Hello,

We sell plastic pipe and sliding-sleeve fittings to heating and plumbing installers. They now carry one tool to widen the pipe end and a second to push the sleeve over the joint. We want a single cordless pipe expander that also presses the sleeve.

The first tooling is for 20 x 2.8 mm pipe. Its 14.4 mm bore must be opened to at least 17 mm. The pressing side must take 20 x 2.8 and 16 x 2.2 pipe, and push a sleeve up to 36 mm with at least 16 kN. Other sizes will follow, so the installer must be able to change tooling by hand, with nothing else coming loose. A stroke and its return should take no more than 12 s. He must be able to back off at any point, with under 30 N at the thumb.

The work is under floors, overhead and in unheated buildings, from 0 to 40 °C. The tool must run in any attitude, and its working end must face any way round the grip and fit between joists 350 mm apart. It should be under 480 mm tall and under 4.5 kg with battery. It must stop when the trigger is let go, and a knock in the van must not start it.

It has to run on our 18 V, 5 Ah slide pack: 630 g, 110 x 75 mm, rails 51 mm over and 44 mm at the neck, two contacts 18 mm apart.

We expect 2,000 a year. This is a premium tool: long life comes before price, and we want 10,000 joints from it before it needs more than a routine service.

We have a general machine shop with turning, milling, grinding and heat treatment. Local suppliers do castings, forgings, sheet metal, welding, extrusions, plastics and rubber, springs, plating and electronics, and we buy catalogue parts freely.

Regards

The designer's answer:

## Two jobs for every joint

Each joint needs the pipe opened first and the sleeve pressed a minute later. The heavy case is the sleeve: 16 kN over 36 mm, on a pipe that must lie beside whatever guides the press. Opening the pipe is lighter. With 20 MPa assumed in a 2.3 mm wall over 17.5 mm, the pipe pushes outward with 2π x 20 x 2.3 x 17.5 = 5.1 kN.

One cylinder with exchangeable heads would be the smallest tool, but the installer would change heads twice a joint. So a crosswise head carries a press at one end and an expander at the other, each with its own piston.

A ball screw is the other candidate. At 16 kN, a 4 mm lead and 90% efficiency it needs 16,000 x 4 / (2π x 0.9) = 11 N·m. A 250 W gear motor at 1,700 rpm gives 1.4 N·m, so the head would need another 8:1 gear, thrust bearings and a drive to each end. Oil reaches both ends through one 4 mm hole in a riser, and lets the head turn on it.

## Pressure, bores and time

The relief pressure is 620 bar. On a 21 mm bore that gives 346 mm² x 62 = 21.5 kN. At 300 bar the same force needs a 30 mm bore and twice the oil.

The pump is a single 5 mm plunger with 4 mm stroke. It sees 1.2 kN, and its 2 mm eccentric needs 2.4 N·m at the peak, against the 3 N·m allowed. A 6 mm plunger would need 3.5.

Both pistons share one circuit without a selector, so the idle one runs to its stop each time. That makes 14.2 + 3.8 = 18 ml a stroke, or 8.1 s at 2.2 ml/s. A selector would shorten the expanding stroke to about 2 s, but adds a high-pressure valve and a setting to get wrong. The 12 s allowed leaves room to do without it, but the idle forks can crush a hand. Before release, the head block must therefore get a selector that feeds only the end in use and lets both return at any time. Its place in the block, its seal at 620 bar and the return past it have still to be worked out.

## A press that pulls off centre

The pipe lies 33.5 mm from the press axis, so 18 kN brings 603 N·m of tilt. The moving inner fork slides on a 30 mm guide tube with a 60.5 mm hub. The hub's end reactions lie about 40 mm apart, 15 kN each. At a friction of 0.1 they cost 3 kN, which leaves about 18 kN for the sleeve. A 22 mm hub would leave under 15 kN and miss the target.

The piston runs inside the tube and drives the fork through a cross pin in two slots. A thrust key backs the pin out to the tube's flats. The slots lie at the sides, near the neutral axis of bending. The slotted section carries 603,000 / 1,960 + 18,000 / 282 = 372 MPa, and an estimated 1,100 MPa locally at the slot ends. The tube is therefore 42CrMo4 at 44 HRC, which yields near 1,270.

Oil also pushes the tube out of the block with 573 mm² x 62 = 35.5 kN, taken by about 10 mm of M30 x 1.5 thread. The block is 7075 aluminium, because steel would weigh 2.8 times as much.

## Opening the pipe

Six hardened segments stand at 13.5 mm closed, so they enter the 14.4 mm bore. A 9° cone moves 23 mm, the first 6.5 mm idle, and opens them to 13.5 + 2 x 16.5 x tan 9° = 18.7 mm. At 5° the same stroke gives only 16.4 mm.

At a friction of 0.18 the cone needs 5.1 x tan 19.2° = 1.8 kN. Its 14.5 mm piston, just larger than the 12.9 mm rod, gives 10.2 kN. Below a friction of 0.158 the pipe pushes the cone back by itself. At 0.18 the return needs about 107 N plus the seal's drag, and the spring gives 141 N at full stroke, but under 107 N in the first 15 mm. Backing off early is therefore not assured, and the spring must be made stronger before release.

## Oil, grip and turning head

A rubber reservoir round the riser collapses as oil leaves, so attitude does not matter. It holds about 37 ml for the 18 ml used. It stands inside the grip, with the motor in front of and below the hand and the battery at the foot. The price is a thick grip, 54 by 61 mm at its largest.

For cold oil, the way round the 4 mm inlet ball is 7.1 mm², more than the 4.9 mm² of its seat.

Oil lifts the head off the riser with 113 mm² x 62 = 7.0 kN. Two hardened pins with flats hold it, and a disc spring brakes the turning.

The relief needle is also the release. A thumb slider pulls it through a rocker at 30:7. The needle's spring gives up to 45 N, so the thumb needs 11 N plus friction and the rocker's own spring, estimated at 20 N in all.

## Tooling and trigger

The die unscrews by hand as one unit, since a circlip keeps the segments in their cap. The forks come off with two ball-detent pins, while a spring pin keeps key and piston in the tube. The oil stays shut in.

The trigger's microswitch is to drive directly one of two MOSFETs in series with the motor. One press will only light the charge display; a second within a second will start the motor.

## Making 2,000 a year

- **Housing, trigger, slider, bezel:** injection moulded, with even walls and draft from the parting line.
- **Forks:** investment cast with ribs, then bored, hardened and ground.
- **Pump body:** forged, as a third of a plain block would become chips.
- **Head block:** milled without tooling. Its oil ways are straight drillings, each shut by a ball under an M5 screw.
- **Guide tube, pistons, pump barrel and plunger:** turned, hardened and ground, with lead-ins for the seals.
- **Segments:** slit from one turned blank, so each set matches.
- **Flat pieces:** laser cut.
- **Bought:** gear motor, pack, bearings, seals, switch, display, clamps and screws.

## Order of assembly

The eccentric shaft goes into the pump body from below, followed by the motor. The pump barrel enters from the rear and the valve cartridge from below. Then come riser, reservoir, collar and disc spring. The head is built separately with its tube, forks, cone and die, set on the riser and pinned. The unit is evacuated and filled with the release held open. It is then laid in one housing half with the electrics, and the other half is screwed on.

## Check against the brief

- **Opening to 17 mm:** met, 18.7 mm.
- **Sleeve push of 36 mm:** met, 41 mm, about 40 under load.
- **16 kN:** about 18 kN by sum, and 17 kN if the relief opens 30 bar early, but on a guessed friction, so not shown. The push must be measured, and the hub lengthened if it falls short.
- **Both pipes:** 17 and 21 mm fork seats take them, but a 20 mm pipe running on past the inner fork hits the head block. The seats or the block must change.
- **Tooling by hand, nothing else loose:** met.
- **12 s cycle:** met by sum, 8.1 s out and an estimated 1.8 s back; to be tested at 0 °C.
- **0 to 40 °C:** not shown; the oil's grade must be chosen and its flow when cold worked out.
- **Thumb under 30 N:** estimated 20 N, to be tested.
- **Backing off at any point:** not assured when opening a pipe, until the cone's spring is made stronger.
- **Any attitude, any direction:** met, as the reservoir collapses and the head turns without a stop.
- **Joists:** met, 295 mm with the cone out.
- **Height:** met, 432 mm.
- **Mass:** missed, 4.79 kg against 4.5. The steel that carries the press load is the cause. Riser, adapter and collar would weigh 0.16 kg more at full thickness, so the riser is waisted to its thread's 14 mm, the collar to 44 mm, and the adapter is hollow behind the cap's thread. The riser stays steel, as the swivel pins rub on it. Before release the pump body, 0.69 kg of steel outside the press load, must change to 7075, with steel kept round the oil as far as the outlet valve, and be pulse-tested at 620 bar. That saves 0.69 x (1 - 1/2.8) = 0.44 kg and leaves 0.15 kg, which must cover the steel insert, the selector and the thicker fork hub and tube wall called for below. How the insert is held, and sealed where the barrel and the relief valve's way meet it, has still to be worked out. The model still has the all-steel pump body and lacks the selector.
- **Battery:** met, with rails of 51 and 44 mm and blades 18 mm apart.
- **Trigger safety:** to be tested; the board is drawn bare, and its firmware is still to be written.
- **10,000 joints:** to be tested. That is 20,000 strokes. The outer fork's hub is estimated at 1,000 MPa, with more at the very edge of its pin hole, and the tube's slot ends pass yield if low friction lets the pull reach 21 kN (1,100 x 21 / 18 = 1,280 MPa). The crossings in the aluminium block see an estimated 350 MPa each stroke, so the block is an inspection part. Hub and slotted wall must be thickened, and the fatigue life of all three worked out, as must the wear of the plunger's O-ring over 4.6 million strokes.
- **Price:** not costed.

Two hazards stay open in the tool as drawn. The idle end always moves, so hands must stay clear of it until the selector is in. The tool tips at 7° when stood on its battery, so it is laid on its side; the buyer has still to be asked if that will do. The block's deepest oil ways, 44.5 mm at 3.7 mm wide, need a long-series drill.

design.py (build123d, millimetres) builds the pieces and their assembly, and ends with product, the parts list, where each made piece names the folder of its shop programs. Its other words: bodies: what moves as one, the first standing still; joins: how the copies of a body hold; joints: a tree, each at 0 in the pose drawn; flexible: thin and springy; stops: copies that meet at the end of a range; followers: pushed along until they touch; springs: their two ends; cables: drawn only; order: each copy with the way it comes from, and how far; show: about six seconds of the product at work; bends: pressed aside as the other moves; yearly: how many are made in a year; spec: the ratings, loads, sizes and flows of such a product. Part 1 of 3:

FILE: design.py
"""Cordless hydraulic PEX expander and axial sleeve press, 18 V."""
from functools import cache
from math import acos, atan2, cos, hypot, pi, radians, sin, sqrt, tan

from build123d import *


# Outlines of round pieces are (diameter, z); grooves (root diameter, z, width); threads (diameter, pitch, from, to).
FIT = 0.05  # running clearance, off the shaft
JOURNAL_TIGHT, SEAT_TIGHT, DOWEL_TIGHT = 0.005, 0.01, 0.02  # k5 journals, M7 bearing seats, and dowel holes
CORD, BACKUP, GLAND = 1.5, 1, 3.15  # cord of the 90 Shore O-rings, back-up ring, and their groove's width
GLAND_DROP = 2.5  # from a bore to the root of its seal's groove
FINE_CORD, FINE_BACKUP, FINE_GLAND, FINE_DROP = 1, 0.6, 2.15, 1.6  # the same for the pump's small rings
LEAD_IN = 30  # where a seal enters a milled bore: the chamfer mill's angle
POINT = 0.3  # length of a drill's point over its diameter

# Head block
HEAD_Z, HEAD_TURN = 347, 7
BLOCK_BACK, BLOCK_FACE, BLOCK_HALF, BLOCK_BEVEL = -17.5, 14.5, 29.5, 6
PRESS_AXIS, PRESS_BOSS, PRESS_END = (24, 45), 23.5, -25
CONE_AXIS, CONE_BOSS = (-20, 40.5), 14
BARREL_R, BARREL_END, WEB_Z, WEB_HALF = 11.5, -47, 17, 5.5
BLOCK_BLEND = 5  # the end mill's radius in the creases
PRESS_BORE, CONE_BORE = 21, 14.5  # at least 18 and 8.7 kN after springs and friction
PRESS_STROKE, CONE_STROKE = 41, 23  # play and flex leave the forks 40 under load
RELIEF_BAR = 620
GALLERY_X, GALLERY_Z, PRESS_FEED_Y, CONE_FEED = -1.5, 25.5, 15, (-35.5, -15.5)
OIL_WAY, PLUG, PLUG_DRILL, PLUG_BALL = 3.7, 5, 4.2, 4  # each drilling is shut by a ball under an M5 set screw
PLUG_TAPPED, PLUG_PROUD = PLUG + 1.4, 3
PLUG_DRILLED = PLUG + (PLUG_BALL + sqrt(PLUG_BALL ** 2 - OIL_WAY ** 2)) / 2 - POINT * (PLUG_DRILL - OIL_WAY)  # to the ball's seat
RISER_D, SPIGOT, TUBE_SPIGOT = 18, 12, 27
# Ports are (diameter, depth) steps: thread, tap drill, and a sealing bore with the mouth of its lead-in.
PRESS_PORT = [(30, 11.75), (28.5, 14), (TUBE_SPIGOT, 26, 28.4)]  # it still seals with the tube turned out to set the forks upright
CONE_PORT = [(24, 12.5), (22.5, 15), (CONE_BORE, 52.5, 15.7)]
SWIVEL_PORT = [(RISER_D, 14), (SPIGOT, 27.5, 13.2)]
DOWEL_D, DOWEL_L, DOWEL_Y, DOWEL_Z, DOWEL_FLAT, KNOCK_OUT = 4, 26, 7.5, 7, 1.6, (2.5, 4)  # the riser bears on the pins' flats
SWIVEL_PIN = [(3.2, 0), (DOWEL_D, 0.6), (DOWEL_D, DOWEL_L - 0.6), (3.2, DOWEL_L)]
PLATE = (40, 14, 0.61)
# Drillings: mouth, direction, depth; the deep ones take a long-series drill. The first one's screw stands out.
HEAD_WAYS = [((*CONE_FEED, WEB_Z), (0, 0, 1), 21),
             ((GALLERY_X, -BLOCK_HALF, GALLERY_Z), (0, 1, 0), BLOCK_HALF + PRESS_FEED_Y - 0.5),
             ((GALLERY_X, PRESS_FEED_Y, 0), (0, 0, 1), 37.5),
             ((BARREL_END, CONE_FEED[1], GALLERY_Z + 2), (1, 0, 0), GALLERY_X - BARREL_END - 1)]

# Press: stations are measured from the riser's axis toward the forks.
TUBE_AT, PISTON_AT, INNER_PIN_AT, INNER_FORK_AT, OUTER_PIN_AT, OUTER_FORK_AT = 3.5, 5, 78, 120, 184.5, 193.5
TUBE_D, TUBE_L = 30, OUTER_FORK_AT - TUBE_AT
TUBE_THREAD = (TUBE_D, 1.5, 11, 30)
TUBE = [(TUBE_SPIGOT - 1.2, 0), (TUBE_SPIGOT - FIT, 0.8), (TUBE_SPIGOT - FIT, 11), (28, 11), (TUBE_D, 12), (TUBE_D, 30),
        (TUBE_D - 2 * FIT, 30), (TUBE_D - 2 * FIT, TUBE_L - 1), (28, TUBE_L)]
TUBE_FLOOR, TUBE_REAMED, SPRING_ROOM = 173.5, 124.5, 20.5  # the solid end takes the outer pin and shuts the spring in
RUN_OUT = 1.5  # the ground bore ends in a slope, so that no step notches the slots
TUBE_BORE = [(22.2, 0), (PRESS_BORE, 1.7), (PRESS_BORE, TUBE_REAMED), (SPRING_ROOM, TUBE_REAMED + RUN_OUT), (SPRING_ROOM, TUBE_FLOOR)]
TUBE_GLAND = (TUBE_SPIGOT - GLAND_DROP, 1.8, GLAND)
KEY_L, KEY_LIP = 11, 2.5  # the thrust key backs the inner pin through the slots
KEY_PIN, KEY_PIN_AT, KEY_PIN_WAY = (3, 20), INNER_PIN_AT - 9, 3.5  # keeps key and piston in place while the forks are off
SLOT_FROM, SLOT_TO, FLAT_PAST, FLAT_HALF = INNER_PIN_AT - KEY_L - TUBE_AT, 126, 7, 14
RING_L = 8
RING = [(45, 0), (46.5, 0.75), (46.5, RING_L - 0.75), (45, RING_L)]
PIN_D, PIN_L = 8, 48
PISTON_L, POST_D, POST_END = 81, 14, TUBE_AT + TUBE_FLOOR - PISTON_AT - PRESS_STROKE  # the post ends the stroke
PISTON = [(PRESS_BORE - 1.5, 0), (PRESS_BORE - FIT, 1.2), (PRESS_BORE - FIT, PISTON_L), (POST_D, PISTON_L),
          (POST_D, POST_END - 1), (POST_D - 2, POST_END)]
PISTON_GLAND = (PRESS_BORE - GLAND_DROP, 4, GLAND)
FORK_REACH, FORK_HALF, FORK_TIP_HALF, FORK_PLATE, FORK_TINE, FORK_RIB, FORK_CHAMFER, HUB_D = 40, 17.5, 15.5, 8, 8.5, 3.5, 0.6, 38
# Forks: the hub's length, half the width over the cheeks, the ribs' height, and the pin from the flat face.
OUTER_FORK, INNER_FORK = (22, 20, 22, OUTER_FORK_AT - OUTER_PIN_AT), (60.5, FORK_HALF, 19, INNER_FORK_AT - INNER_PIN_AT)
PIN_HEAD = OUTER_FORK[1]
PIPE_OFFSET, UPPER_SEAT, LOWER_SEAT = 33.5, 17, 21  # seats for 16 x 2.2 and 20 x 2.8 pipe

# Expander: the adapter's z = 0 is the block's face.
CAP_AT, DIE_AT, HEX_AF, HEX_L, NECK_D, NECK_L, ROD_D = 33, 44.5, 26, 9, 26.5, 9.3, 13
GUIDE_D, GUIDE_T, GUIDE_PIN, GUIDE_PIN_AT, GUIDE_PIN_HOLE, DIE_OPENING = 41.8, 1.9, (3, 6), 11, 4.8, 2.75
GUIDE_HOLE = ROD_D + 0.5  # the cone's rod runs in the adapter and passes the die guide freely
ADAPTER_L = DIE_AT - GUIDE_T
DIE_BORE, DIE_CLIP, CLIP_GROOVE = 42, (38, 44.5, 1.75), (44.5, 7.6, 1.85)  # DIN 472: the die comes off in one piece
ADAPTER_THREAD, CAP_THREAD = (24, 1.5, -10, -GLAND), (44, 1.5, CAP_AT + 2.15, CAP_AT + CLIP_GROOVE[1] - 0.1)
ADAPTER = [(22, -10), (24, -9), (24, 0), (29, 0), (29, 23), (46, 31.5), (46, CAP_AT),
           (44, CAP_AT), (44, CAP_THREAD[3] - 1), (42, CAP_THREAD[3]), (36, CAP_THREAD[3]), (36, 31), (29, 31), (29, ADAPTER_L)]  # hollow behind the cap's thread
ADAPTER_RELIEFS = [(21.8, -GLAND, GLAND), (41.8, CAP_AT, 2.15)]
CONE_AT, FLANGE_L, SPRING_FLOOR = -52, 3, 40.5
FLANGE_AT = -CONE_PORT[1][1] - CONE_AT
CONE_STOP = CONE_AT + FLANGE_AT + FLANGE_L + CONE_STROKE
ADAPTER_BORE = [(19, -10), (19, CONE_STOP), (17.5, CONE_STOP), (17.5, SPRING_FLOOR), (ROD_D, SPRING_FLOOR), (ROD_D, ADAPTER_L)]
CONE_ANGLE, CONE_IDLE, TAPER_L, TIP_D = 9, 6.5, 19, 3  # too steep to lock; it meets the segments after an idle stroke
TAPER = 2 * tan(radians(CONE_ANGLE))
CONE_L = DIE_AT + TAPER_L - CONE_AT
CONE = [(9, 0), (10, 0.5), (10, 4), (CONE_BORE - 1, 4), (CONE_BORE - FIT, 4.8), (CONE_BORE - FIT, FLANGE_AT), (18.8, FLANGE_AT),
        (18.8, FLANGE_AT + FLANGE_L), (ROD_D - 2 * FIT, FLANGE_AT + FLANGE_L),
        (ROD_D - 2 * FIT, CONE_L - (ROD_D - 2 * FIT - TIP_D) / TAPER), (TIP_D, CONE_L)]
CONE_GLAND = (CONE_BORE - GLAND_DROP, 7, GLAND)
CAP_L, CAP_ROOM, CAP_HOLE = 20.5, 17.6, 32
CAP = [(48, 0), (50, 1), (50, CAP_L - 0.8), (48.4, CAP_L)]
CAP_BORE = [(CAP_THREAD[0], 0), (CAP_THREAD[0], CLIP_GROOVE[1]), (DIE_BORE, CLIP_GROOVE[1]), (DIE_BORE, CAP_ROOM),
            (CAP_HOLE, CAP_ROOM), (CAP_HOLE, CAP_L - 0.6), (CAP_HOLE + 1.2, CAP_L)]
CAP_GROOVES, CAP_KNURLS = [(48.6, 8.5, 2), (48.6, 16.5, 2)], [(2.5, 8.5), (10.5, 16.5)]
SEGMENTS, KERF, SEGMENT_L = 6, 0.5, 35.5
SEGMENT = [(36.4, 0), (36.4, 5.8), (25, 5.8), (25, 12.8), (23.6, 13.5), (20.5, 13.5), (20.5, 17.3), (19, 18),
           (13.5, 18), (13.5, SEGMENT_L - 0.7), (12.1, SEGMENT_L)]
SEAT_D, SEAT_AT = 19.05, (TIP_D + TAPER * (TAPER_L + CONE_IDLE)) / 2  # a shallow trough for the cone, from the flange far into the nose
SEGMENT_GROOVE, DIE_RING = (32, 1.1, 1.85), 31  # the ring is stretched into its groove

# Neck
COLLAR_Z, COLLAR_L = 313.2, 32.3
COLLAR = [(42, 0), (44, 1), (44, 7), (58, 7), (60, 8), (60, 11), (44, 17), (44, 26), (41, COLLAR_L)]  # waisted to save weight
COLLAR_GROOVE = (38, 3.85, GLAND)  # takes the housing's lip
COLLAR_BORE = [(32, 0), (32, 20), (RISER_D + 0.1, 20), (RISER_D + 0.1, COLLAR_L - 3), (28, COLLAR_L - 3), (28, COLLAR_L)]
# The swivel's brake: a disc spring on a circlip lifts the head against its pins with 1.7 kN, for about 4 N m of friction.
DISC, DISC_FITTED, SUPPORT, CIRCLIP = (18.3, 35.5, 1.25), 1.5, (RISER_D, 25, 1.5), (17, 21.8, 1.2)
CIRCLIP_Z = HEAD_Z - DISC_FITTED - SUPPORT[2] - CIRCLIP[2]

# Pump: its z = 0 is the underside, on the riser's axis
PUMP_Z, PUMP_H, PUMP_HALF, PUMP_FRONT, PUMP_REAR, BOSS_D, BOSS_TOP = 148, 32, 18, -62, 21.5, 35, 58
PUMP_SIDE = [(PUMP_FRONT, -11), (-55, -PUMP_HALF), (13, -PUMP_HALF), (PUMP_REAR, -9.5)]
MOTOR_X, MOTOR_PCD, THROW, PLUNGER_D, PLUNGER_Z, PLUNGER_L = -43, 36, 2, 5, 15, 29.4
LOWER_BEARING, CAM_BEARING, UPPER_BEARING = (17, 30, 7), (12, 24, 10), (7, 19, 6)  # 6903, 3901 and 607
LOWER_D, CAM_D, UPPER_D = (size[0] + JOURNAL_TIGHT for size in (LOWER_BEARING, CAM_BEARING, UPPER_BEARING))
SHAFT_Z, CAM_AT, JOURNAL_AT, SHAFT_L = 2.5, 8.5, 19.5, 25.5
CRANK_CASE = [(LOWER_BEARING[1] - SEAT_TIGHT, SHAFT_Z + LOWER_BEARING[2]), (28.5, SHAFT_Z + JOURNAL_AT),
              (UPPER_BEARING[1] + 0.01, SHAFT_Z + SHAFT_L), (15, SHAFT_Z + SHAFT_L + 1)]  # the upper bearing slides into an H7 seat
MOTOR_PILOT = (25, 2)  # with 4 x M3 on 36: the face of a 42 mm planetary gearbox
MOTOR_RING = (MOTOR_PILOT[0] + FIT, LOWER_BEARING[1] - FIT, SHAFT_Z - 0.1)  # centres it, and keeps the lower bearing in
TANG = (8, 5, 7)  # the gear motor's shaft, cut to order: diameter, across flats, length
TANG_SLOT = 11.5
SPINDLE = [(16, 0), (LOWER_D, 0.5), (LOWER_D, 7), (19.5, 7), (19.5, 8), (UPPER_D, 8), (UPPER_D, SHAFT_L - 0.5), (6, SHAFT_L)]
CAM = [(14.5, 8), (14.5, CAM_AT), (CAM_D, CAM_AT), (CAM_D, JOURNAL_AT - 1.5), (11.6, JOURNAL_AT - 1)]
# Check valves: ball, seat, the chamber's diameter and length, and the seat's place. Both open at 0.1 bar.
INLET_BALL, INLET_HOLE, INLET_CHAMBER, INLET_ROOM, INLET_SEAT = 4, 2.5, 5, 6, 8  # the way round the ball is wider than its seat
BALL_D, BALL_SEAT, BALL_CHAMBER, BALL_ROOM, OUTLET_SEAT = 6, 4, 7, 10, 22  # this seat is reamed, and coined with its ball
INLET_LIFT, BALL_LIFT = sqrt(INLET_BALL ** 2 - INLET_HOLE ** 2) / 2, sqrt(BALL_D ** 2 - BALL_SEAT ** 2) / 2  # from a seat to its ball's centre
RISER_PORT = [(14, 17), (13, 19.5), (SPIGOT, 26.5, 12.9), (BALL_CHAMBER, BOSS_TOP - OUTLET_SEAT), (BALL_SEAT, 38.7)]
# Barrel, plunger and spring go in and come out from the rear; the inlet plug clamps them. Its z is the pump's x.
BARREL_FRONT, BARREL_FLOOR, FRONT_BORE, REAR_BORE, BARREL_OUTLET = -18, 0.8, 9.6, 10.1, (2, -0.3)
INLET_RECESS, SUCTION_X = (16, 1), 11.2  # an O-ring under the plug's head keeps the reservoir's oil in
INLET_PORT = [(12, 9.6), (11, 13), (REAR_BORE, 24, 10.9), (FRONT_BORE, PUMP_REAR - BARREL_FRONT, REAR_BORE - FIT), (8, 52)]
PUMP_BARREL = [(9.2, BARREL_FRONT), (FRONT_BORE - FIT, BARREL_FRONT + 0.3), (FRONT_BORE - FIT, 1.3), (REAR_BORE - FIT, 1.7),
               (REAR_BORE - FIT, INLET_SEAT - 0.3), (9.5, INLET_SEAT)]
BARREL_BORE = [(PLUNGER_D, BARREL_FRONT), (PLUNGER_D, BARREL_FLOOR), (INLET_HOLE, BARREL_FLOOR), (INLET_HOLE, INLET_SEAT - INLET_ROOM),
               (INLET_CHAMBER, INLET_SEAT - INLET_ROOM), (INLET_CHAMBER, INLET_SEAT)]
BARREL_GLANDS = [(FRONT_BORE - FINE_DROP, -6, FINE_GLAND), (REAR_BORE - FINE_DROP, 3.4, FINE_GLAND)]
PLUNGER_GLAND = (PLUNGER_D + FINE_DROP, BARREL_FRONT + 2, FINE_GLAND)  # at the barrel's mouth, so that the guide runs in oil
PLUNGER = [(7.4, 0), (7.8, 0.2), (7.8, 2), (PLUNGER_D - 0.02, 2), (PLUNGER_D - 0.02, PLUNGER_L - 1), (4.4, PLUNGER_L)]
PLUNGER_AT = MOTOR_X - THROW + CAM_BEARING[1] / 2
INLET_HEAD = PUMP_REAR - INLET_SEAT + 0.2  # the nose seats first, on the barrel's ground end
INLET_THREAD, INLET_CROSS, INLET_SOCKET = (12, 1, 5.5, INLET_HEAD - 1.5), (2.2, 2.75), (5, 4)
INLET = [(7, 0), (7.6, 0.3), (7.6, 5.5), (10.8, 5.5), (12, 6.1), (12, INLET_HEAD), (17, INLET_HEAD), (17, 16.3), (16, 16.8)]
INLET_RELIEF = (10.7, INLET_THREAD[3], 1.5)
# The relief and release valve is a cartridge; its nose bites on the floor of the port.
VALVE_Y, VALVE_END, VALVE_SEAT, VALVE_NOSE, VALVE_HOLE, VALVE_LAND, VALVE_AF = -11.5, -9, 21, 23, 0.9, 8.1, 10
VALVE_PORT = [(10, 9), (9, 13.5), (VALVE_LAND, VALVE_NOSE, 8.9), (OIL_WAY, VALVE_NOSE + 5)]
VALVE_THREAD, VALVE_CROSS, VALVE_CHAMBER, NEEDLE_BORE = (10, 1, 1.2, 7.5), (1.6, 19.7), (7, 10.7), 4.2
VALVE_BODY = [(11, VALVE_END), (12, VALVE_END + 0.5), (12, -0.3), (10, -0.3), (10, 6.9), (8.8, 7.5), (8.8, 12), (VALVE_LAND - FIT, 12.6),
              (VALVE_LAND - FIT, 17.7), (6.6, 18.4), (6.6, VALVE_NOSE - 0.8), (5, VALVE_NOSE)]
VALVE_GROOVES = [(8.7, -0.3, 1.5), (VALVE_LAND - FINE_DROP, 15, 1.5)]
VALVE_BORE = [(8, 7), (VALVE_CHAMBER[0], VALVE_CHAMBER[1] - VALVE_END), (NEEDLE_BORE, VALVE_SEAT - VALVE_END, 5), (VALVE_HOLE, VALVE_NOSE - VALVE_END)]
PUMP_WAYS = [((0, PUMP_HALF, VALVE_PORT[3][1]), (0, -1, 0), PUMP_HALF - VALVE_Y + 0.5)]
PIVOT, PIVOT_D, PIVOT_L, PIVOT_DEPTH, TAIL_X, TAIL_POCKET, RETURN_X = (7.5, 3), 3, 10, 7.5, 15, 5, 6
# Plain holes: mouth, direction, diameter, depth.
PUMP_HOLES = [((SUCTION_X, 0, BOSS_TOP), (0, 0, -1), 4, 38.5),
              ((RETURN_X, VALVE_Y, BOSS_TOP), (0, 0, -1), 5, 38),
              ((MOTOR_X, 0, PUMP_H), (0, 0, -1), 6, 3.5),  # the shaft is pushed out through it
              ((TAIL_X, 0, 0), (0, 0, 1), 5, TAIL_POCKET)]
MOTOR_SCREWS = [(MOTOR_X + MOTOR_PCD / 2 * cos(radians(a)), MOTOR_PCD / 2 * sin(radians(a))) for a in (45, 135, 225, 315)]
NEEDLE_L, NEEDLE_HEAD, STEM_D, NEEDLE_SLOT = 40, 27.5, 4, (0.6, 1.4)
NEEDLE_Z = PUMP_Z + VALVE_SEAT - NEEDLE_L + 0.25
NEEDLE_THREAD, NEEDLE_GLAND = (STEM_D, 0.7, 0, 9), (2.5, 33, 1.5)  # a small, soft ring: it only holds the return oil, and drags 2 N
NEEDLE = [(3, 0), (STEM_D, 0.5), (STEM_D, NEEDLE_HEAD), (6.6, NEEDLE_HEAD), (6.6, NEEDLE_HEAD + 1), (NEEDLE_BORE - 2 * FIT, NEEDLE_HEAD + 1),
          (NEEDLE_BORE - 2 * FIT, NEEDLE_L - 3.5), (2.4, NEEDLE_L - 3.5), (2.4, NEEDLE_L - 1.55), (0.6, NEEDLE_L)]
ADJUSTER_Z, ADJUSTER_L, ADJUSTER_BORE, ADJUSTER_SLOT = PUMP_Z + VALVE_END + 0.2, 4.5, STEM_D + 0.3, (1.2, 1)
ADJUSTER_THREAD = (8, 1, 0, ADJUSTER_L)
ADJUSTER = [(6.8, 0), (8, 0.6), (8, ADJUSTER_L - 0.6), (6.8, ADJUSTER_L)]
ROCKER_Z, ROCKER_T, ROCKER_HALF, ROCKER_BEND, ROCKER_NOTCH = 138.3, 1.52, PUMP_HALF + 0.4, 2.3, 4.6
ROCKER_FRONT, ROCKER_REAR, ROCKER_TAIL = 0.5, 10, (18.5, 12)  # its front edge pulls the needle, 7 from the pivot
ROCKER_TIP = PUMP_Z + PIVOT[1] + 2.5  # halfway through its swing the tip is level with the pivot, 30 from it
RISER_Z, RISER_BORE, RISER_FLATS = PUMP_Z + OUTLET_SEAT + BALL_ROOM, 4, (15, 100, 12.7)
RISER_SHOULDER, RISER_STEP, RISER_L = PUMP_Z + BOSS_TOP - RISER_Z, HEAD_Z + 13.7 - RISER_Z, HEAD_Z + 23 - RISER_Z
RISER_THREAD = (14, 1, 11.5, RISER_SHOULDER - GLAND)
RISER = [(10.8, 0), (SPIGOT - FIT, 0.8), (SPIGOT - FIT, 11.5), (14, 12.5), (14, RISER_SHOULDER),
         (RISER_D, RISER_SHOULDER), (RISER_D, 30), (14, 32), (14, 72), (RISER_D, 74),  # waisted below the small clamp and above the flats
         (RISER_D, 110), (14, 112), (14, 148), (RISER_D, 150), (RISER_D, RISER_STEP - 16), (RISER_D - FIT, RISER_STEP - 15),
         (RISER_D - FIT, RISER_STEP - 0.5), (17, RISER_STEP), (SPIGOT - FIT, RISER_STEP), (SPIGOT - FIT, RISER_L - 0.8), (10.8, RISER_L)]

RISER_GROOVES = [(SPIGOT - GLAND_DROP, 1.8, GLAND), (12.6, RISER_SHOULDER - GLAND, GLAND),
                 (2 * DOWEL_Y - DOWEL_D - 0.2, HEAD_Z + DOWEL_Z + DOWEL_FLAT - 4.15 - RISER_Z, 4.15), (SPIGOT - GLAND_DROP, RISER_L - 6, GLAND)]
CIRCLIP_GROOVE = (CIRCLIP[0], CIRCLIP_Z - RISER_Z, 1.3)  # DIN 471
BLADDER_Z, BLADDER_WALL, BLADDER_STRETCH, CLAMP_W = 195, 1.5, 0.4, 7
BLADDER = [(d - BLADDER_STRETCH, z) for d, z in ((BOSS_D, 0), (BOSS_D, 56), (RISER_D, 62), (RISER_D, 72))]
FILLER_Y, FILLER_BORE, FILLER_TOP = 15.2, 3.6, 67  # at the reservoir's highest point

OIL_PLUG, OIL_PLUG_NECK = [(3, -7), (4.6, -5), (4.6, 0), (7, 0), (7, 2.5)], (FILLER_BORE + BLADDER_STRETCH, -4.15, 4.15)

# Housing: lofts through rows (z, front x, rear x, half width, the flat side's front and rear x)
WALL, RIB, GROOVE_DEPTH, DRAFT = 2.5, 1.6, 0.7, 0.6
SOLE, SHOULDER, RIM_TOP = 42.3, 210, 320
FOOT = [(SOLE, -70, 30, 34.5, -45, 3), (71, -69.5, 29.3, 34, -45, 3)]
INSTEP = [FOOT[-1], (75.5, -69, 29, 32.5, -44.5, 2.5), (80, -68, 28.6, 28.3, -43, 1.5), (86, -67.5, 28.3, 26, -42, 1)]
TRUNK = [INSTEP[-1], (172, -70, 26.8, 26, -44, 1)]
CHEST = [TRUNK[-1], (186, -70, 26.3, 25.7, -44, 1), (199, -69.7, 25.9, 24.8, -44, 1), (SHOULDER, -66.5, 26, 23, -44, 1)]
GRIP = [(SHOULDER, -24, 26, 23, -2, 1), (224, -26.5, 27.7, 24.3, -2, 1), (242, -29.5, 30, 26.5, -2, 1),
        (262, -30.3, 30.5, 27, -2, 1), (282, -30.5, 30.5, 27, -2, 1), (301, -30.5, 30.3, 27, -2, 1)]
FLARE = [GRIP[-1], (311, -36.5, 32.3, 31, -4, 1)]
RIM = [FLARE[-1], (315, -37, 32.5, 31.3, -4, 1)]
BROW = [RIM[-1], (RIM_TOP, -35.5, 31.3, 30.3, -4, 1)]
LOFTS = [FOOT, INSTEP, TRUNK, CHEST, GRIP, FLARE, RIM, BROW]
POD_X, POD_Z, BEZEL, WINDOW, WINDOW_UP, DISPLAY = 33.5, 93, (27, 23.5), (21, 11), 2.5, (23, 14, 10)
BEZEL_POCKET = WALL - 1  # the display's face, from the inside of the pod
EYE, EYE_BAR, EYE_SIZE = (27.5, 58), 4, (12, 16)
LUG_X, LUG_Z, LUG_SLOT = 38.5, 311, 14
SLIDER_AT, SLIDER_TRAVEL, SLIDER_SIZE = (-22.5, -31, 191.5), 5, (27, 11)
SLIDER_BOSS, SLIDER_SCREWS, LINK_W, LINK_T = 6, (-2, 6), 9, 3.04  # a link runs down the pump's side to the rocker
SLIDER_GUIDE = -SLIDER_AT[1] - PUMP_HALF - LINK_T - 0.4
SLIDER_SLOT_AT = (SLIDER_AT[0], SLIDER_AT[2] + (sum(SLIDER_SCREWS) - SLIDER_TRAVEL) / 2)
SLIDER_SLOT = (SLIDER_BOSS + 0.25, SLIDER_SCREWS[1] - SLIDER_SCREWS[0] + SLIDER_BOSS + SLIDER_TRAVEL)
SCREWS = [(20, 302), (-21, 261.5), (21, 261.5), (-56, 196), (-14, 130), (16, 126), (-62, 60.2), (17, 60.2)]
SCREW_SEAT, SCREW_WELL, SCREW_PILOT = 4, 6.2, 2.25
TRIGGER_PIVOT, TRIGGER_FACE, TRIGGER_Z, TRIGGER_SIZE, TRIGGER_SWING = (-26.2, 311), -41, 288.5, (14, 30), 5
TRIGGER_SPRING_Z, TRIGGER_SEAT, TRIGGER_TAIL, TRIGGER_FRAME = 280, -14.5, 269.5, 3
SWITCH_AT, SWITCH, SWITCH_PINS, BUTTON_Z = (-19.5, 0, 299), (10, 6.4, 20), [(2.5, -4.75), (2.5, 4.75)], -4
BOARD, BOARD_Z = (44, 46, 1.6), 101
PADS = {"B+": (-16, -18), "B-": (15, -18), "M+": (-16, 4), "M-": (-5, 4),
        "S1": (-17, 19.5), "S2": (-13, 19.5), "V+": (-7, 19.5), "V-": (-3, 19.5)}  # wire holes

# Battery
PACK_FRONT, PACK_REAR, PACK_HALF, PACK_H, PACK_SEAM = -77.5, 31, 37.5, 42, 27
RAIL_Z, DECK_Z, RAIL_IN, RAIL_OUT, DECK_REAR = 50, 55, 22, 25.5, 14
LATCH_X, LATCH_DROP, TERMINAL, BLADE_Y = -55, 3.5, (20, 30), 9

# Coil springs: wire, outside diameter, active coils, free length, fitted length
CHECK_SPRING = BALL_ROOM - BALL_LIFT - 1.5
SPRINGS = {"Press spring": (2.1, 20, 17, 124, TUBE_AT + TUBE_FLOOR - PISTON_AT - PISTON_L),  # shot-peened
           "Cone spring": (2, 17.2, 10.5, 61.5, SPRING_FLOOR - CONE_STOP + CONE_STROKE),  # ground and shot-peened
           "Plunger spring": (0.9, 7.6, 6, 16, BARREL_FRONT - PLUNGER_AT - PLUNGER[2][1]),
           "Inlet spring": (0.2, 3.6, 5, 3.8, INLET_ROOM - INLET_LIFT - 1.2),
           "Check spring": (0.3, 5.8, 5, 7.5, CHECK_SPRING),
           "Valve spring": (1, 6.5, 8, 18, NEEDLE_Z + NEEDLE_HEAD - ADJUSTER_Z - ADJUSTER_L),
           "Rocker spring": (0.6, 4.8, 9, 18, PUMP_Z + TAIL_POCKET - ROCKER_Z),
           "Trigger spring": (0.6, 6, 14, 33, TRIGGER_SEAT - TRIGGER_FACE - RIB)}

UP = (Align.CENTER, Align.CENTER, Align.MIN)
CUT = Mode.SUBTRACT


def along(at, z_dir, x_dir=None):
    return Plane(origin=at, x_dir=x_dir, z_dir=z_dir).location


def turned(outline, bore=0, grooves=()):
    """A solid of revolution about z; bore is a diameter or an outline."""
    inside = bore if isinstance(bore, list) else [(bore, outline[0][1]), (bore, outline[-1][1])]
    with BuildPart() as part:
        with BuildSketch(Plane.XZ):
            Polygon(*[(d / 2, z) for d, z in dict.fromkeys(outline + inside[::-1])], align=None)
            for root, z, width in grooves:
                with Locations((root / 2, z)):
                    Rectangle(30, width, align=Align.MIN, mode=CUT)
        revolve(axis=Axis.Z)
    return part.part


def port(at, way, steps):
    """Cuts a hole of flat-bottomed steps, with a lead-in to each sealing bore."""
    floor = 0
    for d, depth, *mouth in steps:
        lead_in = [(mouth[0], floor), (d, floor + (mouth[0] - d) / 2 / tan(radians(LEAD_IN)))] if mouth else [(d, 0)]
        add(along(at, way) * turned(lead_in + [(d, depth)]), mode=CUT)
        floor = depth


def recess(d, z, width):
    """Cuts a groove in a bore."""
    port((0, 0, z), (0, 0, 1), [(d, width)])


def drill(at, way, d, depth):
    """Cuts a hole that ends in the drill's point."""
    add(along(at, way) * turned([(d, 0), (d, depth), (0, depth + POINT * d)]), mode=CUT)


def oil_ways(ways):
    for at, way, depth in ways:
        drill(at, way, OIL_WAY, depth)
        drill(at, way, PLUG_DRILL, PLUG_DRILLED)
        port(at, way, [(PLUG, PLUG_TAPPED)])


def tangent(point, centre, radius, side):
    """Where a line from the point touches the circle."""
    dx, dy = point[0] - centre[0], point[1] - centre[1]
    angle = atan2(dy, dx) + side * acos(radius / hypot(dx, dy))
    return centre[0] + radius * cos(angle), centre[1] + radius * sin(angle)


def both_sides(points):
    return points + [(x, -y) for x, y in points[::-1]]


# ---- Head

def block_outline():
    top, knee = CONE_AXIS[1] + CONE_BOSS, (BLOCK_HALF, 14)
    with BuildSketch() as outline:
        Polygon((BLOCK_BEVEL - BLOCK_HALF, 0), (BLOCK_HALF - BLOCK_BEVEL, 0), (BLOCK_HALF, BLOCK_BEVEL), knee,
                tangent(knee, PRESS_AXIS, PRESS_BOSS, 1), (PRESS_AXIS[0], top), (CONE_AXIS[0], top),
                (-BLOCK_HALF, CONE_AXIS[1]), (-BLOCK_HALF, BLOCK_BEVEL), align=None)
        for centre, radius in ((PRESS_AXIS, PRESS_BOSS), (CONE_AXIS, CONE_BOSS)):
            with Locations(centre):
                Circle(radius)
        fillet([outline.vertices().sort_by_distance(crease)[0] for crease in ((0, top), (-BLOCK_HALF, 30), knee)], BLOCK_BLEND)
    return outline.sketch


def barrel_outline():
    near, far = (CONE_FEED[1] - WEB_HALF, WEB_Z), (CONE_FEED[1] + WEB_HALF, WEB_Z)
    with BuildSketch() as outline:
        with BuildLine():
            web = Polyline(tangent(near, CONE_AXIS, BARREL_R, -1), near, far, tangent(far, CONE_AXIS, BARREL_R, 1))
            ThreePointArc(web @ 1, (CONE_AXIS[0], CONE_AXIS[1] + BARREL_R), web @ 0)
        make_face()
    return outline.sketch


def make_head_block():
    with BuildPart() as part:
        with BuildSketch(Plane.YZ.offset(BLOCK_BACK)):
            add(block_outline())
        extrude(amount=BLOCK_FACE - BLOCK_BACK)
        with BuildSketch(Plane.YZ.offset(BARREL_END)):
            add(barrel_outline())
        extrude(amount=BLOCK_BACK - BARREL_END)
        with BuildSketch(Plane.YZ.offset(PRESS_END)), Locations(PRESS_AXIS):
            Circle(PRESS_BOSS)
        extrude(amount=BLOCK_BACK - PRESS_END)
        port((PRESS_END, *PRESS_AXIS), (1, 0, 0), PRESS_PORT)
        port((BLOCK_FACE, *CONE_AXIS), (-1, 0, 0), CONE_PORT)
        port((0, 0, 0), (0, 0, 1), SWIVEL_PORT)
        oil_ways(HEAD_WAYS)
        for y in (-DOWEL_Y, DOWEL_Y):
            drill((BLOCK_FACE, y, DOWEL_Z), (-1, 0, 0), DOWEL_D - DOWEL_TIGHT, DOWEL_L + 1.5)
            drill((BLOCK_BACK, y, DOWEL_Z), (1, 0, 0), *KNOCK_OUT)
    return part.part


def make_swivel_pin():
    with BuildPart() as part:
        add(turned(SWIVEL_PIN))
        split(bisect_by=Plane.YZ.offset(DOWEL_FLAT), keep=Keep.BOTTOM)
    return part.part


def make_cover_plate():
    with BuildPart() as part:
        with BuildSketch():
            RectangleRounded(*PLATE[:2], 0.5)
        extrude(amount=PLATE[2])
    return part.part


def make_guide_tube():
    with BuildPart() as part:
        add(turned(TUBE, grooves=[TUBE_GLAND]))
        add(turned(TUBE_BORE), mode=CUT)
        port((-TUBE_D / 2, 0, KEY_PIN_AT - TUBE_AT), (1, 0, 0), [(KEY_PIN_WAY, TUBE_D)])
        with BuildSketch(Plane.XZ):
            with Locations((0, (SLOT_FROM + SLOT_TO) / 2)):
                SlotCenterToCenter(SLOT_TO - SLOT_FROM, PIN_D, rotation=90)
            with Locations((0, OUTER_PIN_AT - TUBE_AT)):
                Circle(PIN_D / 2)
        extrude(amount=TUBE_D, both=True, mode=CUT)
        with Locations(*[(0, side * (FLAT_HALF + 1), (SLOT_FROM + SLOT_TO) / 2) for side in (-1, 1)]):
            Box(TUBE_D, 2, SLOT_TO - SLOT_FROM + 2 * FLAT_PAST, mode=CUT)
    return part.part


def make_lock_ring():
    return turned(RING, TUBE_D)


def make_press_piston():
    with BuildPart() as part:
        add(turned(PISTON, grooves=[PISTON_GLAND]))
        port((-PRESS_BORE / 2, 0, KEY_PIN_AT - PISTON_AT), (1, 0, 0), [(KEY_PIN[0], PRESS_BORE)])
        with BuildSketch(Plane.XZ), Locations((0, INNER_PIN_AT - PISTON_AT - KEY_L / 2)):
            SlotCenterToCenter(KEY_L, PIN_D, rotation=90)
        extrude(amount=PRESS_BORE, both=True, mode=CUT)
    return part.part


def key_outline():
    with BuildSketch() as outline:
        with Locations((-KEY_L / 2, 0)):
            SlotCenterToCenter(KEY_L, PIN_D - 3 * FIT)
        split(bisect_by=Plane.YZ.offset(-KEY_LIP), keep=Keep.BOTTOM)
    return outline.sketch


def make_thrust_key():
    """About the axis of the pin that it cradles."""
    with BuildPart() as part:
        with BuildSketch():
            add(key_outline())
            Circle(PIN_D / 2, mode=CUT)
        extrude(amount=2 * FLAT_HALF)
        port((KEY_PIN_AT - INNER_PIN_AT, -PIN_D / 2, FLAT_HALF), (0, 1, 0), [(KEY_PIN[0], PIN_D)])
    return part.part


def fork_casting(hub, half, rib, bore=TUBE_D):
    """A double fork without its pin hole: the flat face on z = 0, the small seat toward +x."""
    side = [(-FORK_REACH, -FORK_HALF), (-10, -half), (10, -half), (24, -FORK_TIP_HALF), (FORK_REACH, -FORK_TIP_HALF)]
    with BuildPart() as part:
        with BuildSketch() as outline:
            Polygon(*both_sides(side), align=None)
            fillet(outline.vertices().group_by(Axis.X)[0] + outline.vertices().group_by(Axis.X)[-1], 1.5)
        extrude(amount=rib)
        with BuildSketch(Plane.XZ):  # the sweep of the ribs
            with BuildLine():
                edge = Polyline((7, rib + 1), (FORK_REACH + 1, rib + 1), (FORK_REACH + 1, FORK_TINE), (35, FORK_TINE))
                TangentArc(edge @ 1, edge @ 0, tangent=(-1, 0))
            make_face()
            mirror(about=Plane.YZ)
        extrude(amount=HUB_D, both=True, mode=CUT)
        with BuildPart(mode=CUT) as hollow:
            with BuildSketch(Plane.XY.offset(FORK_PLATE)):
                Polygon(*both_sides([(1.05 * x, max(y, -FORK_HALF) + FORK_RIB) for x, y in side]), align=None)
            extrude(amount=rib)
            fillet(hollow.edges().group_by(Axis.Z)[0], 1)
        with BuildPart():
            add(turned([(HUB_D + 3, 0), (HUB_D + 3, FORK_PLATE - 0.2), (HUB_D, FORK_PLATE + 1.5), (HUB_D, hub - 0.8), (HUB_D - 1.6, hub)]))
            Box(2 * HUB_D, 2 * half, hub, align=UP, mode=Mode.INTERSECT)
        mouth = TUBE_D + 2 * FORK_CHAMFER
        add(turned([(bore, 0), (bore, hub - (mouth - bore) / 2), (mouth, hub)]), mode=CUT)
        with BuildSketch():
            for way, seat in ((1, UPPER_SEAT), (-1, LOWER_SEAT)):
                with Locations((way * (PIPE_OFFSET + 10), 0)):
                    SlotCenterToCenter(20, seat)
        extrude(amount=hub, mode=CUT)
    return part.part


def make_fork(hub, half, rib, pin_at):
    with BuildPart() as part:
        add(fork_casting(hub, half, rib))
        with Locations(*[along((0, side * half, pin_at), (0, side, 0)) for side in (-1, 1)]):
            CounterSinkHole(PIN_D / 2, PIN_D / 2 + FORK_CHAMFER, half, 90)
    return part.part


def make_outer_fork():
    return make_fork(*OUTER_FORK)


def make_inner_fork():
    return make_fork(*INNER_FORK)


def make_fork_pin():
    with BuildPart() as part:
        add(turned([(10, -4), (12, -3), (12, 0), (PIN_D - 2 * FIT, 0), (PIN_D - 2 * FIT, PIN_L - 1), (6, PIN_L)]))
        with Locations((PIN_D / 2 - 1, 0, 2 * PIN_HEAD + 1.3)):
            Sphere(1.5)  # the sprung ball
    return part.part


def make_adapter():
    with BuildPart() as part:
        add(turned(ADAPTER, ADAPTER_BORE, ADAPTER_RELIEFS + [(NECK_D, HEX_L, NECK_L)]))
        with BuildSketch():
            Circle(HEX_AF)
            RegularPolygon(HEX_AF / 2, 6, major_radius=False, mode=CUT)
        extrude(amount=HEX_L, mode=CUT)
    return part.part


def make_cone():
    return turned(CONE, grooves=[CONE_GLAND])


def make_die_cap():
    with BuildPart() as part:
        add(turned(CAP, CAP_BORE, CAP_GROOVES))
        recess(*CLIP_GROOVE)
    return part.part

def make_segment():
    with BuildPart() as part:
        add(turned(SEGMENT, grooves=[SEGMENT_GROOVE]))
        with Locations(Pos(-SEAT_AT, 0) * Rot(0, CONE_ANGLE, 0) * Pos(SEAT_D / 2, 0)):
            Cylinder(SEAT_D / 2, 3 * SEGMENT_L, mode=CUT)
        with BuildSketch():  # what two saw cuts leave
            apex = Vector(-KERF / 2 / sin(radians(180 / SEGMENTS)), 0)
            Polygon(apex, *[apex + Vector(-30, 0).rotate(Axis.Z, side * 180 / SEGMENTS) for side in (-1, 1)], align=None)
        extrude(amount=SEGMENT_L, mode=Mode.INTERSECT)
        drill((-GUIDE_PIN_AT, 0, 0), (0, 0, 1), GUIDE_PIN[0], GUIDE_PIN_HOLE)
    return part.part


def make_die_guide():
    """Its slots keep the segments evenly spaced."""
    with BuildPart() as part:
        with BuildSketch():
            Circle(GUIDE_D / 2)
            Circle(GUIDE_HOLE / 2, mode=CUT)
            with PolarLocations(GUIDE_PIN_AT + DIE_OPENING / 2, SEGMENTS):
                SlotCenterToCenter(DIE_OPENING, GUIDE_PIN[0] + 0.2, mode=CUT)
        extrude(amount=GUIDE_T)
    return part.part


def make_collar():
    return turned(COLLAR, COLLAR_BORE, [COLLAR_GROOVE])

# ---- Power unit

def make_riser():
    across, at, length = RISER_FLATS
    with BuildPart() as part:
        add(turned(RISER, RISER_BORE, RISER_GROOVES + [CIRCLIP_GROOVE]))
        with Locations(*[(0, side * (across / 2 + 2), at) for side in (-1, 1)]):
            Box(RISER_D, 4, length, mode=CUT)
    return part.part


def reservoir_room():
    with BuildPart() as part:
        add(turned(BLADDER))
        with Locations((0, FILLER_Y)):
            Cylinder(FILLER_BORE / 2, FILLER_TOP, align=UP)
    return part.part


def make_reservoir():
    slope, shoulder = [0, 0.7, 0.7, 0], BLADDER[1][1]  # the slope keeps the wall even over the cone
    with BuildPart() as part:
        add(turned([(d + 2 * BLADDER_WALL, z + up) for (d, z), up in zip(BLADDER, slope)]))
        with Locations((0, FILLER_Y, shoulder)):
            Cylinder(FILLER_BORE / 2 + BLADDER_WALL, FILLER_TOP - shoulder, align=UP)
        add(reservoir_room(), mode=CUT)
    return part.part


def make_oil_plug():
    return turned(OIL_PLUG, grooves=[OIL_PLUG_NECK])


def make_pump_body():
    with BuildPart() as part:
        with BuildSketch():
            Polygon(*both_sides(PUMP_SIDE), align=None)
            with Locations(*MOTOR_SCREWS):
                Circle(3.4 / 2, mode=CUT)
        extrude(amount=PUMP_H)
        Cylinder(BOSS_D / 2, BOSS_TOP, align=UP)
        port((MOTOR_X, 0, 0), (0, 0, 1), CRANK_CASE)
        port((PUMP_REAR, 0, PLUNGER_Z), (-1, 0, 0), INLET_PORT + [INLET_RECESS])
        port((0, 0, BOSS_TOP), (0, 0, -1), RISER_PORT)
        port((0, VALVE_Y, 0), (0, 0, 1), VALVE_PORT)
        oil_ways(PUMP_WAYS)
        for hole in PUMP_HOLES:
            drill(*hole)
        for side in (-1, 1):
            drill((PIVOT[0], side * PUMP_HALF, PIVOT[1]), (0, -side, 0), PIVOT_D - DOWEL_TIGHT, PIVOT_DEPTH + 1)
    return part.part


def make_eccentric_shaft():
    with BuildPart() as part:
        add(turned(SPINDLE))
        with Locations((-THROW, 0)):
            add(turned(CAM))
        with BuildSketch():
            SlotOverall(TANG_SLOT, TANG[1])
        extrude(amount=TANG[2], mode=CUT)
    return part.part


def make_motor_ring():
    return ring(*MOTOR_RING)


def make_plunger():
    return turned(PLUNGER)


def make_pump_barrel():
    d, at = BARREL_OUTLET
    with BuildPart() as part:
        add(turned(PUMP_BARREL, BARREL_BORE, BARREL_GLANDS))
        recess(*PLUNGER_GLAND)
        port((0, 0, at), (1, 0, 0), [(d, REAR_BORE)])
    return part.part


def make_inlet_plug():
    (across, depth), (d, at) = INLET_SOCKET, INLET_CROSS
    with BuildPart() as part:
        add(turned(INLET, grooves=[INLET_RELIEF]))
        drill((0, 0, 0), (0, 0, 1), INLET_HOLE, at + 1.5)
        port((-6, 0, at), (1, 0, 0), [(d, 12)])
        drill((0, 0, INLET[-1][1]), (0, 0, -1), across, depth + 1)
        with BuildSketch(Plane.XY.offset(INLET[-1][1])):
            RegularPolygon(across / 2 + 0.03, 6, major_radius=False)  # for a 5 mm hexagon key
        extrude(amount=-depth, mode=CUT)
    return part.part


def make_valve_body():
    d, at = VALVE_CROSS
    with BuildPart() as part:
        add(turned(VALVE_BODY, grooves=VALVE_GROOVES))
        port((0, 0, VALVE_END), (0, 0, 1), VALVE_BORE)
        port((-5, 0, at), (1, 0, 0), [(d, 10)])
        with Locations(*[(0, side * (VALVE_AF / 2 + 1), VALVE_END) for side in (-1, 1)]):
            Box(12, 2, -VALVE_END, align=UP, mode=CUT)
    return part.part


def make_valve_needle():
    with BuildPart() as part:
        add(turned(NEEDLE, grooves=[NEEDLE_GLAND]))
        Box(2 * STEM_D, *NEEDLE_SLOT, align=UP, mode=CUT)  # a screwdriver holds it while the nut is set
    return part.part


def make_adjuster():
    with BuildPart() as part:
        add(turned(ADJUSTER, ADJUSTER_BORE))
        Box(10, *ADJUSTER_SLOT, align=UP, mode=CUT)  # for a forked screwdriver
    return part.part


def rocker_ear(side):
    """An ear's outline (x, height over the base); the near one reaches forward under the link."""
    top, tip, x = PUMP_Z + PIVOT[1] + 4 - ROCKER_Z, ROCKER_TIP - ROCKER_Z, SLIDER_AT[0]
    arm = [(x + 3, tip - 1.5), (x, tip), (x - 2, tip), (x - 2, tip - 4.5), (ROCKER_FRONT - 1.5, 7.5)] if side < 0 else []
    return [(ROCKER_REAR, ROCKER_BEND), (ROCKER_REAR, 4), (PIVOT[0] + 3.5, top - 6), (PIVOT[0] + 3.5, top - 2),
            (PIVOT[0] + 1.5, top), (PIVOT[0] - 3.5, top), *arm, (ROCKER_FRONT, 6), (ROCKER_FRONT, ROCKER_BEND)]


def make_rocker():
    with BuildPart() as part:
        with BuildSketch(Plane.YZ.offset(ROCKER_FRONT)):
            with Locations((0, 10)):
                RectangleRounded(2 * (ROCKER_HALF + ROCKER_T), 20 + 2 * ROCKER_T, ROCKER_BEND + ROCKER_T)
                RectangleRounded(2 * ROCKER_HALF, 20, ROCKER_BEND, mode=CUT)
            split(bisect_by=Plane.XZ.offset(-ROCKER_BEND))
        extrude(amount=ROCKER_REAR - ROCKER_FRONT)
        for side in (-1, 1):
            with BuildSketch(Plane.XZ.offset(-side * ROCKER_HALF)):
                Polygon(*rocker_ear(side), align=None)
                with Locations((PIVOT[0], PUMP_Z + PIVOT[1] - ROCKER_Z)):
                    Circle(PIVOT_D / 2 + 0.1, mode=CUT)
            extrude(amount=-side * ROCKER_T)
        with Locations((ROCKER_FRONT, 0)):
            Box(*ROCKER_TAIL, ROCKER_T, align=(Align.MIN, Align.CENTER, Align.MAX))
        with BuildSketch(), Locations((ROCKER_FRONT, VALVE_Y)):
            Circle(ROCKER_NOTCH / 2)
        extrude(amount=-ROCKER_T, mode=CUT)
    return part.part


def make_slider_link():
    """About the middle of the slider; y is up."""
    with BuildPart() as part:
        with BuildSketch() as outline:
            with Locations((0, ROCKER_TIP + 0.1 - SLIDER_AT[2])):
                Rectangle(LINK_W, SLIDER_AT[2] + SLIDER_SCREWS[1] + LINK_W / 2 - ROCKER_TIP, align=(Align.CENTER, Align.MIN))
            fillet(outline.vertices(), 1)
            with Locations(*[(0, at) for at in SLIDER_SCREWS]):
                Circle(1.6, mode=CUT)
        extrude(amount=LINK_T)
    return part.part


# ---- Housing: both halves are drawn on the near side, and the far one is mirrored

def section(z, front, rear, half, flat_front, flat_rear):
    """Half a section: two rounded ends, drafted from the seam, and a flat side."""
    lean, full = 0.4, 0.55
    nose = Edge.make_bezier((front, 0, z), (front + lean, -full * half, z), (flat_front + full * (front - flat_front), -half, z), (flat_front, -half, z))
    back = Edge.make_bezier((flat_rear, -half, z), (flat_rear + full * (rear - flat_rear), -half, z), (rear - lean, -full * half, z), (rear, 0, z))
    return Wire([nose, Edge.make_line(nose @ 1, back @ 0), back, Edge.make_line(back @ 1, nose @ 0)])


@cache
def hull(inset, near):
    """Half the housing as a solid, its skin moved in by inset."""
    def row(z, front, rear, half, *flat):
        fall = {SOLE: -DRAFT, SHOULDER: DRAFT, RIM_TOP: DRAFT}.get(z, 0)  # level faces are drafted too
        z -= inset * bool(fall)
        return section(z, front + inset, rear - inset, half - inset, *flat).rotate(Axis((0, 0, z), (1, 0, 0)), fall)

    with BuildPart() as part:
        for rows in LOFTS:
            add(Solid.make_loft([row(*r) for r in rows]))
        for x, width, height, radius in ((12, 37, 41, 9), (28 - inset / 2, 35.5, 39.5, 8), (POD_X - inset, 33, 32.5, 5)):
            with BuildSketch(Plane.YZ.offset(x)), Locations((0, POD_Z)):  # display pod
                RectangleRounded(width - 2 * inset, height - 2 * inset, radius - inset)
        loft(ruled=True)
        with Locations(along((19, 0, PUMP_Z + PLUNGER_Z), (1, 0, 0), (0, 1, 0))):  # over the inlet plug
            Cone(15 - inset, 6.5 - inset / 2, 14.5 - inset, align=UP)
        if near:
            with BuildSketch(Plane.XZ.offset(16)), Locations((-9.5, 184.5)):  # slider box
                RectangleRounded(48 - 2 * inset, 50 - 2 * inset, 3 - inset)
            with BuildSketch(Plane.XZ.offset(-SLIDER_AT[1] - inset)), Locations((-12.5, 189.5)):
                RectangleRounded(38 - 2 * inset, 38.5 - 2 * inset, 3 - inset)
            loft()
            with Locations(along((14.5, -5, 189), (0, -1, 0))):  # side boss
                Cone(8.8 - inset, 7.8 - inset, 21.8 - inset, align=UP)
        split(bisect_by=Plane.XZ)
    return part.part


def grooves():
    """Panel outlines, grip grooves and the foot's gills, seen from the side."""
    with BuildSketch() as lines:
        for x, z, width, height in ((23.5, 258.5, 42, 78), (-24, 258.5, 42, 78), (-59, 132, 52, 90)):
            with Locations((x, z)):  # the soft grips are moulded with the shell
                RectangleRounded(width, height, 6)
                RectangleRounded(width - 3, height - 3, 4.5, mode=CUT)
        strokes = [((10, 232 + 16.5 * k), (33, 252 + 16.5 * k)) for k in range(3)]
        strokes += [((10, 281.5), (23, 291.5)), ((19, 225), (32, 236))]
        strokes += [((-10, 238 + 16.5 * k), (-24, 228 + 16.5 * k)) for k in range(4)]
        strokes += [((-42, 139 + 15.5 * k), (-64, 124 + 15.5 * k)) for k in range(3)]
        for start, end in strokes:
            SlotCenterPoint((Vector(start) + Vector(end)) / 2, end, 2.4)
        with Locations((-42, 122)):
            Circle(1.6)
        with Locations((-49.5, 104)):  # frame of the vent
            RectangleRounded(20, 27, 3)
            RectangleRounded(17.6, 24.6, 1.8, mode=CUT)
        for x, top, width in ((-27.5, 61, 7), (-18, 62.5, 6.5), (-9, 64, 6), (-3.5, 65.5, 3)):
            Polygon((x - 1.5, 48), (x, 48), (x + 4, top), (x + 4 - width, top), (x + 4 - width, top - 1.5), (x + 2, top - 1.5), align=None)
    return lines.sketch


@cache
def notches():
    """The openings that lie across the seam."""
    with BuildPart() as part:
        with Locations((-35, 0, TRIGGER_Z)):
            Box(18, TRIGGER_SIZE[0] + 0.6, TRIGGER_SIZE[1] + 1.4)
        with BuildSketch(Plane.YZ.offset(POD_X - WALL - 0.5)), Locations((0, POD_Z)):
            RectangleRounded(BEZEL[0] + 0.3, BEZEL[1] + 0.3, 2.6)
        extrude(amount=6)
        with BuildSketch(Plane.XZ), Locations(EYE):  # strap eye, round its bar
            Rectangle(*EYE_SIZE)
            Circle(EYE_BAR / 2, mode=CUT)
        extrude(amount=EYE_SIZE[0] / 2, both=True)
        with BuildSketch(Plane.XZ):  # sling lug, round its bar
            with Locations((LUG_X, LUG_Z)):
                Rectangle(11, 24)
            with Locations((LUG_X, LUG_Z)):
                Rectangle(5, 10.5, mode=CUT)
        extrude(amount=LUG_SLOT / 2, both=True)
        with Locations((0, 0, RIM_TOP)):
            Cylinder(COLLAR_GROOVE[0] / 2, 8)
    return part.part


def standing(start, at, size):
    """A drafted rib (two sizes) or post (a diameter), from start out through the wall."""
    with BuildPart() as part:
        with BuildSketch(Plane.XZ.offset(start)), Locations(at):
            Rectangle(*size) if isinstance(size, tuple) else Circle(size / 2)
        extrude(amount=36 - start)
        draft(part.faces().sort_by(Axis.Y)[1:-1], Plane.XZ.offset(start), -DRAFT)
    return part.part
